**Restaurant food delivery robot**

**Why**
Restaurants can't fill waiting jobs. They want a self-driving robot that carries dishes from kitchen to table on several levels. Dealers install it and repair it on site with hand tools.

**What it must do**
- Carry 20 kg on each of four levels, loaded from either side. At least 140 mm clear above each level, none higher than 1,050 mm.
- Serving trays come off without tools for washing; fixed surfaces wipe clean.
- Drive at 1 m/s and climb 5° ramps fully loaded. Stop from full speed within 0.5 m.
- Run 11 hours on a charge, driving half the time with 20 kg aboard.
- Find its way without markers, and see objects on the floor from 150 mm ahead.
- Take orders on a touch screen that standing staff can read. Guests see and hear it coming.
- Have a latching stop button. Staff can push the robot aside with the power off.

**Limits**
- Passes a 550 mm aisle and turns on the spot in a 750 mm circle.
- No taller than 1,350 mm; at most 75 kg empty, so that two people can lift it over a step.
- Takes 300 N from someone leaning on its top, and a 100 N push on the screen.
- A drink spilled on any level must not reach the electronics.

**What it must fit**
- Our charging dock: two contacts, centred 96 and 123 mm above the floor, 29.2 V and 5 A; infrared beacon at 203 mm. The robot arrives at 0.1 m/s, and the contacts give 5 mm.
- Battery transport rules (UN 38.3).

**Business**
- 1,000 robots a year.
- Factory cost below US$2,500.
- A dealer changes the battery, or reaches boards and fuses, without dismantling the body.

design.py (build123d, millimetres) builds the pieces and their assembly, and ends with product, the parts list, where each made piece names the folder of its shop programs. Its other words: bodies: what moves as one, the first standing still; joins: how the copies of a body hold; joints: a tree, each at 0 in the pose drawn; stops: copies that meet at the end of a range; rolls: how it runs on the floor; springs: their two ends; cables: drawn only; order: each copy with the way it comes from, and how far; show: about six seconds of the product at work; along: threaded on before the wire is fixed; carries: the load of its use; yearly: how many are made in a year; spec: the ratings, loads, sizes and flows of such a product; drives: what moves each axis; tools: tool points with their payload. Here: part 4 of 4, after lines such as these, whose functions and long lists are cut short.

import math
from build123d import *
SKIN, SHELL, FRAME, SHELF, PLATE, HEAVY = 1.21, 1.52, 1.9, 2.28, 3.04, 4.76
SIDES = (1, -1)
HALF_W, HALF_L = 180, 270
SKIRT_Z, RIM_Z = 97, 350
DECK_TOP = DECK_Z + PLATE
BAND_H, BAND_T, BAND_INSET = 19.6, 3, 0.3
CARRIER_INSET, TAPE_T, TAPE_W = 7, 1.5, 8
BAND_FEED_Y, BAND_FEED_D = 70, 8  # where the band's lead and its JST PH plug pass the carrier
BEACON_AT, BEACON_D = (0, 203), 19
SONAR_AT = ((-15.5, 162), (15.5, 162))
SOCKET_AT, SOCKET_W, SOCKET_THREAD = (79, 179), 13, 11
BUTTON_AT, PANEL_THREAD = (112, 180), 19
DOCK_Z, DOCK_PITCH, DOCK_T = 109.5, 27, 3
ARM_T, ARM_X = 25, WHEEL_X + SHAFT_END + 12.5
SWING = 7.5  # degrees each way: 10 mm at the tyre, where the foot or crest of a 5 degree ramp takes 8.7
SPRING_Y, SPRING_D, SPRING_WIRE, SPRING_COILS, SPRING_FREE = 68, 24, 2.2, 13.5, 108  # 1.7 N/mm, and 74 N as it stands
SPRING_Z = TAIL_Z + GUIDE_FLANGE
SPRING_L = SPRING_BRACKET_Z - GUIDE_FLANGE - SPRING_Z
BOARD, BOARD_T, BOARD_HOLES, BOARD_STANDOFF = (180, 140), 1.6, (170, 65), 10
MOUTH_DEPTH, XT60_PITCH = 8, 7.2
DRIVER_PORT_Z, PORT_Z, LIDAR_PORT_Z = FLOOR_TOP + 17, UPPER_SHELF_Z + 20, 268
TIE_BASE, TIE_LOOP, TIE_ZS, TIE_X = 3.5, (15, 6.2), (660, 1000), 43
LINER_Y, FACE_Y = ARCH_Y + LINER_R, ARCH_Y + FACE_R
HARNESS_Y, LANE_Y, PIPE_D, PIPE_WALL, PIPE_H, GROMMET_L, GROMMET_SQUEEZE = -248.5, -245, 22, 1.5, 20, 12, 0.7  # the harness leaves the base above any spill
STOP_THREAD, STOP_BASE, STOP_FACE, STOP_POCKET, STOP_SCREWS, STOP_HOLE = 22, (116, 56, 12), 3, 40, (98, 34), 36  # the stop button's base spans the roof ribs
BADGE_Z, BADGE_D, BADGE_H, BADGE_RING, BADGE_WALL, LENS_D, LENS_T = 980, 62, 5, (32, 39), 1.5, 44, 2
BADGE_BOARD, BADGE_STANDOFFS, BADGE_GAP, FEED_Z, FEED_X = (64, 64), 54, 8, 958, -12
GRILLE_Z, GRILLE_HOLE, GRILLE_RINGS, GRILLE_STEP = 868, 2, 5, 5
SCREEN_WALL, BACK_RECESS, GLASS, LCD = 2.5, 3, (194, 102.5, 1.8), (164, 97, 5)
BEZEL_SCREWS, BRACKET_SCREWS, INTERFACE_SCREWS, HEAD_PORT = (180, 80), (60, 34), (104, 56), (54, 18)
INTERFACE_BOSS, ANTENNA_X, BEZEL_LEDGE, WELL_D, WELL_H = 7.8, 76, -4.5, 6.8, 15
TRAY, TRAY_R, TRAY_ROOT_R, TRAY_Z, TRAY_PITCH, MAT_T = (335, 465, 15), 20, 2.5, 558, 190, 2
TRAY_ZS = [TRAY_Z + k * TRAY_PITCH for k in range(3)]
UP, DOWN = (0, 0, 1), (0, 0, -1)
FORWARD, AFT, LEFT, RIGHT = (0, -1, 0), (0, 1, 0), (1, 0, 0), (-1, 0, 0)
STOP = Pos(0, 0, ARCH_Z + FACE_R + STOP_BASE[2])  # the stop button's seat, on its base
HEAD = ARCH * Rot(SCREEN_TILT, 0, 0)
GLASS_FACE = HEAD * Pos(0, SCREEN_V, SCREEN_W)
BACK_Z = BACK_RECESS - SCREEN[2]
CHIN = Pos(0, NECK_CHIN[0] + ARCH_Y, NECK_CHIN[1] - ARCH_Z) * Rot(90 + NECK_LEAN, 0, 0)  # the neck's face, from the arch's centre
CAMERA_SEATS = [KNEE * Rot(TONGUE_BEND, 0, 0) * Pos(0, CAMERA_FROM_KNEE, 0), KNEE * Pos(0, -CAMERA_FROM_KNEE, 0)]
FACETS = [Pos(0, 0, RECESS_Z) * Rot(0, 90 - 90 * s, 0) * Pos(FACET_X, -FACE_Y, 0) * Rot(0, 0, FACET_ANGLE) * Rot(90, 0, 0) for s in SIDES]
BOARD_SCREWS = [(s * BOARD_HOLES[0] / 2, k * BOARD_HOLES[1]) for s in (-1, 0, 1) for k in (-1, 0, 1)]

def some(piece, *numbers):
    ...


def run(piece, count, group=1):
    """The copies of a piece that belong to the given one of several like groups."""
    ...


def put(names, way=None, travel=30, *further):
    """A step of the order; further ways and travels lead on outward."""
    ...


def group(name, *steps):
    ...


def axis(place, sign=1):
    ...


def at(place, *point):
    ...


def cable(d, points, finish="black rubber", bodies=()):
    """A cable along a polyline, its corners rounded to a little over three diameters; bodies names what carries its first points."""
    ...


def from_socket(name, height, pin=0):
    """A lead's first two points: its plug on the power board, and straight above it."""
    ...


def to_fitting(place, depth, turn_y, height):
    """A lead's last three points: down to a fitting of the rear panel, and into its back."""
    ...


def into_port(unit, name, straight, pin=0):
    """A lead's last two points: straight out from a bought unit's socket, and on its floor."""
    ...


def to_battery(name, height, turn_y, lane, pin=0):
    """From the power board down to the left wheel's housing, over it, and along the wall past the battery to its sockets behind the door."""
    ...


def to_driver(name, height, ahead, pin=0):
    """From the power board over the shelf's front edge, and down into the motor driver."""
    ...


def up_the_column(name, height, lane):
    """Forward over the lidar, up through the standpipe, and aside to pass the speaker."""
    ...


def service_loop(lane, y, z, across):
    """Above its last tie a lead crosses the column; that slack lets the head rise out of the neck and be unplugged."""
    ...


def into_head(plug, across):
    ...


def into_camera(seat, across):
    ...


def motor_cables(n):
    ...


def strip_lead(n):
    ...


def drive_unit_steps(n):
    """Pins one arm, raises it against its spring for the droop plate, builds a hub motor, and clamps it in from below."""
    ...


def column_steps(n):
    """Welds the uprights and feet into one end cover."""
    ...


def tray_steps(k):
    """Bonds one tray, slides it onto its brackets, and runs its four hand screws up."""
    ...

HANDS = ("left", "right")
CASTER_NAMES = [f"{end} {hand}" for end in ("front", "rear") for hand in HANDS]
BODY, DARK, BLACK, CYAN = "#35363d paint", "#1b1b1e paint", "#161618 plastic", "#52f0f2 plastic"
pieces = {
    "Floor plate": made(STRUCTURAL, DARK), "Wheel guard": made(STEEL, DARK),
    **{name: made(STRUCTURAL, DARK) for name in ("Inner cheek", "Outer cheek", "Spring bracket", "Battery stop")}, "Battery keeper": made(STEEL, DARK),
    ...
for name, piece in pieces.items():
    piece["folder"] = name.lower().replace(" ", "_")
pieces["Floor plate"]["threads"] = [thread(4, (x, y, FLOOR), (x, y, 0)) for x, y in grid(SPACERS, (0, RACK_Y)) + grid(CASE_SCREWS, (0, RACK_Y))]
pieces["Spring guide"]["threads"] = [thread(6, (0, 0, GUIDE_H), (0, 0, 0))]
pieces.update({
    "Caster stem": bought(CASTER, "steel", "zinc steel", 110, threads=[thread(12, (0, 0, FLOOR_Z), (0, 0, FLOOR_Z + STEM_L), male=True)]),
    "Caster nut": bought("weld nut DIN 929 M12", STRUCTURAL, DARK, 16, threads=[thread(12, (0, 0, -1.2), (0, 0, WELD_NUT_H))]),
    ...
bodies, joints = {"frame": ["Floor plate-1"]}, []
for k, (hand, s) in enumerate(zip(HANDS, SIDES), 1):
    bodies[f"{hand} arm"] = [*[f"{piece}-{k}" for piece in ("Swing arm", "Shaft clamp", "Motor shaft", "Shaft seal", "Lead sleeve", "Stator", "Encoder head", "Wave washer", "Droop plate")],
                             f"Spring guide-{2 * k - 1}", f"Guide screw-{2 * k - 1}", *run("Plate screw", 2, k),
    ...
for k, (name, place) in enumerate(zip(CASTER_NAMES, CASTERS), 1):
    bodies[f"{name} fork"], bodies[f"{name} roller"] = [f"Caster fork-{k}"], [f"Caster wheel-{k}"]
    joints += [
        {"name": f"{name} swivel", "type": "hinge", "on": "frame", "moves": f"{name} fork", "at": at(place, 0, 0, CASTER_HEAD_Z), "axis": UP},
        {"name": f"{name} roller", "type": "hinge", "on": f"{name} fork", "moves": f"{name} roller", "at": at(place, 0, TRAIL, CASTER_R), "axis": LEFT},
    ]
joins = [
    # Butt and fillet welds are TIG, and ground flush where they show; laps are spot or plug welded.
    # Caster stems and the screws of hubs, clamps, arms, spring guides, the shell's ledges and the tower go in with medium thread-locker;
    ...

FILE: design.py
# Supply rails
#   25.6 V, 30 A: battery > XT60 behind its door, which isolates it > 30 A fuse > main relay. The power button pulls that relay in, and the
#                 controller holds it until the computers have shut down: at a second press, or at a low charge once it stands on level floor.
#   25.6 V, 20 A: main relay > stop relay > motor driver. At a reset the controller charges the driver through a switch and a 5 W resistor,
#                 and then arms that relay; it drops the main relay if the driver's supply stands after a stop.
#   25.6 V, 5 A:  main relay > 5 A fuse > both converters, and a 0.2 A fuse > stop button. Its first contact feeds the driver's hardware
#                 stop input, so it brakes at once; its second feeds the precharge and the stop relay, which drops 1.1 s later.
#                 Stop input, precharge and relay each pass a switch of the controller, so that releasing the button starts nothing.
#   12 V, 3 A:    first converter > computer (1.7 A) and lidar (0.3 A).
#   12 V, 3 A:    second converter > interface board with display and speaker (0.9 A); 2 A fuse and light switch > band, badge and strips (1.3 A).
#   5 V, 3.3 V:   regulators > sonars, beacon sensor, controller, inertial sensor, CAN and RS-232 ports.
#   29.2 V, 5 A:  charge socket or dock contacts > a diode each > 10 A fuse > battery, also when the robot is off or flat.
# Those are peaks: with 80 kg and never stopping they would empty 90% of the 640 Wh in 5 hours. In service the means are 10 W for the
# computer, 7 for cameras and lidar, 8 for the head, 4 for dimmed lights, 6 for logic and converters, 6 for relays and driver, and
# 11 for driving half the time with 20 kg: 52 W, or 11 hours.
# Each hub motor's three phases and its encoder reach the driver in one cable through the shaft. As in robots of this kind there is no
# holding brake, so that staff can push it aside: without its supply the driver shorts the phases, and on a ramp it then creeps.
# Driver and battery gauge hang on the power board's CAN port, and the board on the computer's RS-232 port. Lidar and interface board
# reach the computer by Ethernet, the two cameras by USB, which also feeds them. The speaker hangs on the interface board.
# Each lead has a keyed plug at its ends, and on the power board leads of different duty differ in family or poles.
RED, GREY = "red plastic", "grey plastic"
CONTACT_BACK = HALF_L - SHELL
INTERFACE_TOP = BACK_Z + SCREEN_WALL + INTERFACE_BOSS + BOARD_T
POLES = ((-XT60_PITCH / 2, RED), (XT60_PITCH / 2, BLACK))
from_computer = lambda name, straight: into_port("Computer", name, straight)[::-1]
cables = [
    *[cable(4.5, to_battery("battery", 242, -75 + pin, 164.2 + 0.7 * pin, pin), colour) for pin, colour in POLES], cable(3, to_battery("gauge", 232, -65, 171.5), GREY),
    *[cable(4, to_driver("motors", 242, 52, -pin), colour) for pin, colour in POLES], cable(3, to_driver("driver", 232, 62), GREY),
    *motor_cables(0), *motor_cables(1),
    *[cable(d, [*from_socket(name, PORT_Z), into_port("Computer", name, 0)[1]]) for name, d in (("computer", 4), ("serial", 3))],
    cable(3, [*from_socket("lidar", LIDAR_PORT_Z), (70, 35, LIDAR_PORT_Z), (70, -100, LIDAR_PORT_Z), *into_port("Lidar", "supply", 35)]),
    cable(5, [*from_computer("lidar", 60), *into_port("Lidar", "data", 45)], GREY),
    cable(2.5, [*from_socket("band", 300), (130, BAND_FEED_Y, 320), (130, BAND_FEED_Y, RIM_Z + BAND_H / 2), (HALF_W - CARRIER_INSET, BAND_FEED_Y, RIM_Z + BAND_H / 2)]),
    cable(3, [*from_socket("stop", 315), *up_the_column("stop", 315, 39.5), (39.5, LANE_Y, TIE_ZS[1] + 12), (43, -240, 1040), (43, -240, 1105), (43, -211, 1134),
              (43, 45, 1134), at(STOP, 0, 70, -26), at(STOP, 0, STOP_THREAD / 2 - 1, -26)]),  # past the button and back, so that its base can be lifted
    cable(3, [*from_socket("button", 225), *to_fitting(BUTTON_AT, 28, 215, 225)]),
    cable(5, [*from_socket("charge", 230), *to_fitting(SOCKET_AT, 16, 215, 230)]),
    cable(3, [*from_socket("dock", 222, 2.5), (-6, 180, 222), (0, 200, DOCK_Z + DOCK_PITCH / 2), (0, CONTACT_BACK, DOCK_Z + DOCK_PITCH / 2)], RED),
    cable(3, [*from_socket("dock", 228, -2.5), (-14, 180, 228), (-12, 190, 140), (-12, 253, 116),
              (0, 253, DOCK_Z - DOCK_PITCH / 2), (0, CONTACT_BACK, DOCK_Z - DOCK_PITCH / 2)], BLACK),
    cable(2.5, [*from_socket("sonar left", 224), *to_fitting(SONAR_AT[0], 16, 225, 224)]),
    cable(2.5, [*from_socket("sonar right", 234), *to_fitting(SONAR_AT[1], 16, 225, 234)]),
    cable(2.5, [*from_socket("beacon", 229), *to_fitting(BEACON_AT, 10, 235, 229)]),
    cable(4, [*from_socket("head", 322), *up_the_column("supply", 322, 45.5), *service_loop(45.5, -247, 1046, -30), *into_head("VH 2", -30)]),
    cable(5, [*from_computer("head", 60), *up_the_column("data", 308, -45), *service_loop(-45, -240.5, 1040, 36), *into_head("RJ45", 36)], GREY),
    cable(3.5, [*from_computer("upper camera", 60), *up_the_column("upper camera", 315, 50), *service_loop(50, -253, 1034, -41), (-41, -250, 1075), (-41, -240, 1110),
                *into_camera(CAMERA_SEATS[0], -41)]),
    cable(3.5, [*from_computer("lower camera", 60), *up_the_column("lower camera", 315, -50), *service_loop(-50, -241, 1056, 24), *into_camera(CAMERA_SEATS[1], 24)]),
    cable(3, [*from_socket("lights", 329), *up_the_column("lights", 329, -39.5), (-39.5, LANE_Y, 900), (FEED_X, -FACE_Y + BADGE_GAP - 1.5, 930),
              (FEED_X, -FACE_Y + BADGE_GAP - 1.5, BADGE_Z - BADGE_BOARD[1] / 2 + 4)]),
    strip_lead(0), strip_lead(1),
    cable(2.5, [(0, -246, GRILLE_Z + 16), (0, -246, 910), (30, -246, 910), (30, -246, 940), (-14, -236.2, 940), (-14, -236.2, 1070), *into_head("PH 2", -14)]),
    *[cable(1.2, [at(GLASS_FACE, s * INTERFACE_SCREWS[0] / 2, 0, INTERFACE_TOP + 0.6), at(GLASS_FACE, s * ANTENNA_X, 0, INTERFACE_TOP + 0.6),
                  at(GLASS_FACE, s * ANTENNA_X, 0, BACK_Z + SCREEN_WALL + 0.5)]) for s in SIDES],
    cable(0.3, [at(GLASS_FACE, 0, -27, INTERFACE_TOP), at(GLASS_FACE, 0, -27, -GLASS[2] - LCD[2])], "orange plastic"),
]

OUT_OF_SCREEN, BEHIND_SCREEN, UP_THE_NECK = axis(HEAD), axis(HEAD, -1), Plane(CHIN).y_dir
order = [
    # Chassis. The pivots are reamed in line from outside before the wheel guards, which cover them, are welded on.
    *[group(f"outer cheek {k}", put(f"Outer cheek-{k}"), put(f"Spring bracket-{k}", (-s, 0, 0))) for k, s in enumerate(SIDES, 1)],
    put("Floor plate-1"), put(run("Inner cheek", 2), DOWN), put("@outer cheek 1", UP, 70), put("@outer cheek 2", UP, 70),
    put([*run("Caster nut", 4), "Battery stop-1"], UP), put("Battery keeper-1", UP), put(run("Wheel guard", 2), DOWN, 90),
    put(some("Arm buffer", 1, 3), UP, 10), put(some("Arm buffer", 2, 4), DOWN, 100), *drive_unit_steps(0), *drive_unit_steps(1),
    *[put([f"Caster stem-{k}", f"Caster fork-{k}", f"Caster wheel-{k}"], DOWN) for k in range(1, 5)],
    # Base shell
    *[group(f"ledge {k}", put(f"Ledge-{k}"), put(f"Ledge nut-{k}", UP, 20)) for k in range(1, 9)],
    *[group(f"hatch rail {k}", put(f"Hatch rail-{k}"), put(run("Hatch nut", 3, k), FORWARD, 10)) for k in (1, 2)],
    group("slot", put("Slot ceiling-1"), put(run("Lidar stud", 2), DOWN, 15), put("Slot wall-1", DOWN), put("Slot floor-1", DOWN)),
    group("left side", put("Left shell-1"), put("@ledge 1", RIGHT), put("@ledge 2", RIGHT), put(run("Base upright", 2), RIGHT)),
    group("right side", put("Right shell-1"), put("@ledge 3", LEFT), put("@ledge 4", LEFT), put(run("Base upright", 2, 2), LEFT)),
    group("tail", put("Rear panel-1"), *[put(f"@{name}", FORWARD) for name in ("ledge 7", "ledge 8", "hatch rail 1", "hatch rail 2")],
          put(run("Dock stud", 4), FORWARD)),
    group("rim", put("Rim-1"), put(run("Tower standoff", 4) + run("Deck standoff", 4), DOWN), put("Band carrier-1", UP), put("Band carrier-2", UP),
          put(run("Seal rail", 2), UP)),
    group("dock", put("Dock block-1"), put(run("Dock contact", 2), AFT, 10), put(run("Contact screw", 4), FORWARD, 12)),
    group("lidar", put("Lidar bracket-1"), put("Lidar-1", DOWN, 50), put(run("Lidar screw", 4), UP, 12)),
    group("shell", put("@slot"), put("@left side", LEFT, 60), put("@right side", RIGHT, 60), put("Nose panel-1", FORWARD),
          put("@tail", AFT, 40), put("@rim", UP),
          put("@dock", FORWARD, 20), put("Dock plate-1", FORWARD, 20), put(run("Dock nut", 4), FORWARD, 15), put("Dock screw-1", AFT, 15),
          put(["Power button-1", "Charge socket-1", *run("Sonar", 2)], AFT, 35), put([*run("Panel nut", 3), "Socket nut-1"], FORWARD, 90, UP, 220),
          put("Beacon sensor-1", FORWARD, 90, UP, 200), put("@lidar", UP, 52, AFT, 110, UP, 130), put(run("Lidar nut", 2), UP, 15),
          put("Cable tie-7", RIGHT, 40, DOWN, 80), put("Band sleeve-1", RIGHT, 10, UP, 20),
          put("Band LED tape-1", UP), put("Band diffuser-1", UP), put("Band seal-1", UP, 10), put(run("Deck seal", 2), UP, 10)),
    put("@shell", UP, 260), put(some("Ledge screw", 1, 2, 3, 4, 7, 8), DOWN, 120), put("Hatch-1", AFT, 10), put(run("Hatch screw", 6), AFT, 10),
    # Electronics, through the deck's opening
    put("Motor driver-1", UP, 280), put(run("Case screw", 4), UP, 15), put(run("Long spacer", 4), UP, 280),
    group("lower shelf", put("Lower shelf-1"), put(run("Board standoff", len(BOARD_SCREWS)), DOWN, 15), put(run("Cable tie", 2), DOWN, 10)),
    put("@lower shelf", UP, 210), put(run("Short spacer", 4), UP, 190),
    put("Power board-1", UP, 180), put(run("Board screw", len(BOARD_SCREWS)), UP, 15),
    group("upper shelf", put("Upper shelf-1"), put(run("Shelf nut", 4), DOWN, 10)), put("@upper shelf", UP, 130), put(run("Shelf screw", 4), UP, 15),
    put("Computer-1", UP, 130), put(run("Case screw", 4, 2), UP, 15),
    # Battery, through its door, where it is plugged in
    group("battery", put("Battery cage-1"), put(run("Cage nut", 2), UP, 10), put("Battery pad-1", DOWN, 90), put("Battery-1", DOWN, 90)),
    put("@battery", FORWARD, 230), put(run("Cage screw", 2), DOWN, 15),
    group("door", put("Battery door-1"), put("@ledge 5", AFT), put("@ledge 6", AFT), put("Ledge-9", AFT)),
    put("@door", FORWARD, 40), put(some("Ledge screw", 5, 6), DOWN, 15),
    # Tower
    *column_steps(0), *column_steps(1),
    *[group(f"roof rib {k}", put(f"Roof rib-{k}"), put(some("Roof nut", k, k + 2), DOWN, 10)) for k in (1, 2)],
    group("roof", put("Roof cover-1"), put("@roof rib 1", DOWN, 40), put("@roof rib 2", DOWN, 40), put("Front corner-1", FORWARD), put("Rear corner-1", AFT),
          put(run("Corner rib", 4), DOWN, 80)),
    *[group(f"light {k}", put(f"Light housing-{k}"), put(f"Strip LED tape-{k}", axis(facet), 15), put(f"Light diffuser-{k}", axis(facet), 15),
            put(f"Housing tape-{k}", axis(facet), 15)) for k, facet in enumerate(FACETS, 1)],
    group("badge", put("Badge-1"), put("Badge lens-1", AFT, 10)),
    group("tower", put("@column 1"), put(run("Badge standoff", 2), FORWARD, 12), put(run("Speaker stud", 2), AFT),
          put("@roof", UP), put("@column 2", DOWN), put("Neck-1", FORWARD, 90), put("Roof liner-1", DOWN, 60),
          put("Lead grommet-1", RIGHT, 10, AFT, 60, LEFT, 200), put("Lead grommet-2", LEFT, 10, AFT, 60, LEFT, 260),
          put("@light 1", AFT, 40), put("@light 2", AFT, 40), put("@badge", FORWARD, 10),
          put("Badge board-1", AFT), put(run("Badge screw", 2), AFT, 10), put("Speaker gasket-1", AFT), put("Speaker-1", AFT),
          put(run("Speaker nut", 2), AFT, 80, LEFT, 200), put(some("Cable tie", 3, 4, 5, 6), AFT, 60, LEFT, 240), put("Camera window-1", UP_THE_NECK, 60)),
    group("sill", put("Front sill-1"), put("Standpipe-1", UP)), put("@sill", UP), put("Grommet-1", UP, 15), put("Rear sill-1", UP),
    put("@tower", UP), put(run("Tower bolt", 2), UP, 30, FORWARD, 60, LEFT, 240), put(run("Tower bolt", 2, 2), UP, 30, AFT, 60, LEFT, 240),
    # Head
    group("screen front", put("Screen bezel-1"), put("Display tape-1", OUT_OF_SCREEN, 10), put("Display-1", OUT_OF_SCREEN, 15)),
    group("camera bracket", put("Screen bracket-1"),
          put(run("Neck nut", 2), RIGHT, 10, BEHIND_SCREEN, 70), put(run("Neck nut", 2, 2), LEFT, 10, BEHIND_SCREEN, 70),
          *[step for k, seat in enumerate(CAMERA_SEATS, 1) for step in (
              put(f"Depth camera-{k}", LEFT, 80), put(run("Camera screw", 2, k), axis(HEAD * seat, -1), 10))]),
    group("head", put("Screen back-1"), put("@camera bracket", BEHIND_SCREEN, 10), put(run("Bracket screw", 4), BEHIND_SCREEN, 12),
          put(["Interface board-1", *run("Antenna", 2)], OUT_OF_SCREEN, 25), put(run("Interface screw", 4), OUT_OF_SCREEN, 10),
          put("@screen front", OUT_OF_SCREEN, 40), put(run("Bezel screw", 4), BEHIND_SCREEN, 26)),
    # The leads are plugged into the closed head, which then goes down into the neck.
    put("@head", UP_THE_NECK, 70), put(run("Neck screw", 2), LEFT, 10), put(run("Neck screw", 2, 2), RIGHT, 10),
    # The stop button is plugged in above the roof, and goes down with its base.
    group("stop", put("Stop base-1"), put("Stop button-1", UP, 75), put("Stop nut-1", DOWN, 40)),
    put("@stop", UP, 60), put(run("Roof screw", 4), UP, 25),
    # Liners, deck and trays
    *[group(f"{end} liner", put(f"{end.capitalize()} liner-1"), put(f"Liner seal-{k}", DOWN, 10)) for k, end in enumerate(("front", "rear"), 1)],
    put("@front liner", AFT), put(run("Liner screw", 4), AFT, 12), put("@rear liner", FORWARD),
    put("Deck-1", UP, 8, LEFT, 380), put(run("Deck screw", 4), UP, 20, LEFT, 360),
    *[group(f"bracket {k}", put(f"Tray bracket-{k}"), put(f"Screw retainer-{k}", DOWN, 10)) for k in range(1, 13)],
    *[step for k, way in ((1, AFT), (2, FORWARD)) for step in (
        *[put(f"@bracket {n}", way) for n in range(6 * k - 5, 6 * k + 1)], put(run("Wall screw", 12, k), way, 40))],
    *tray_steps(1), *tray_steps(2), *tray_steps(3),
]

LEVELS = [("Deck-1", DECK_TOP), *[(f"Tray top-{k}", z + TRAY[2]) for k, z in enumerate(TRAY_ZS, 1)]]
PAYLOAD = 20  # kg a level
swivels = lambda front, rear: {f"{name} swivel": front if name.startswith("front") else rear for name in CASTER_NAMES}

product = {
    "name": "Restaurant delivery robot",
    "yearly": 1000,
    "pieces": pieces,
    "bodies": bodies,
    "joins": joins,
    "joints": joints,
    "stops": [{"joint": f"{hand} suspension", "at": way * SWING, "between": [f"{piece}-{k}", buffer]}
              for k, hand in enumerate(HANDS, 1) for way, piece, buffer in zip((-1, 1), ("Droop plate", "Swing arm"), run("Arm buffer", 2, k))],
    "springs": [{"copy": f"Arm spring-{k}", "from": [f"{hand} arm", [s * ARM_X, SPRING_Y, SPRING_Z]], "to": ["frame", [s * ARM_X, SPRING_Y, SPRING_Z + SPRING_L]]}
                for k, (hand, s) in enumerate(zip(HANDS, SIDES), 1)],
    "drives": [{"joint": f"{hand} wheel", "by": [f"Stator-{k}", f"Magnet ring-{k}"], "rated": 7, "peak": 18, "speed": 675, "brake": False}
               for k, hand in enumerate(HANDS, 1)],
    "rolls": {"along": FORWARD, "wheels": [[f"{hand} wheel", f"Tyre-{k}"] for k, hand in enumerate(HANDS, 1)]
              + [[f"{name} roller", f"Caster wheel-{k}"] for k, name in enumerate(CASTER_NAMES, 1)]},
    "tools": [{"on": copy, "at": [0, 0, z], "payload_kg": PAYLOAD} for copy, z in LEVELS],
    "carries": [{"on": [copy], "newtons": round(9.81 * PAYLOAD)} for copy, _ in LEVELS],
    "cables": cables,
    "order": order,
    "show": [
        {"light": True, "seconds": 0.5},
        {"move": swivels(0, 180), "seconds": 0.6},
        {"move": {"roll": 700}, "seconds": 2.2},
        {"move": swivels(180, 0), "seconds": 0.6},
        {"move": {"roll": 0}, "seconds": 2.2},
    ],
    "spec": {"size": [2 * HALF_W, None, 1216], "grams": 62000, "volts": 25.6, "watts": 52, "run_hours": 11},
}
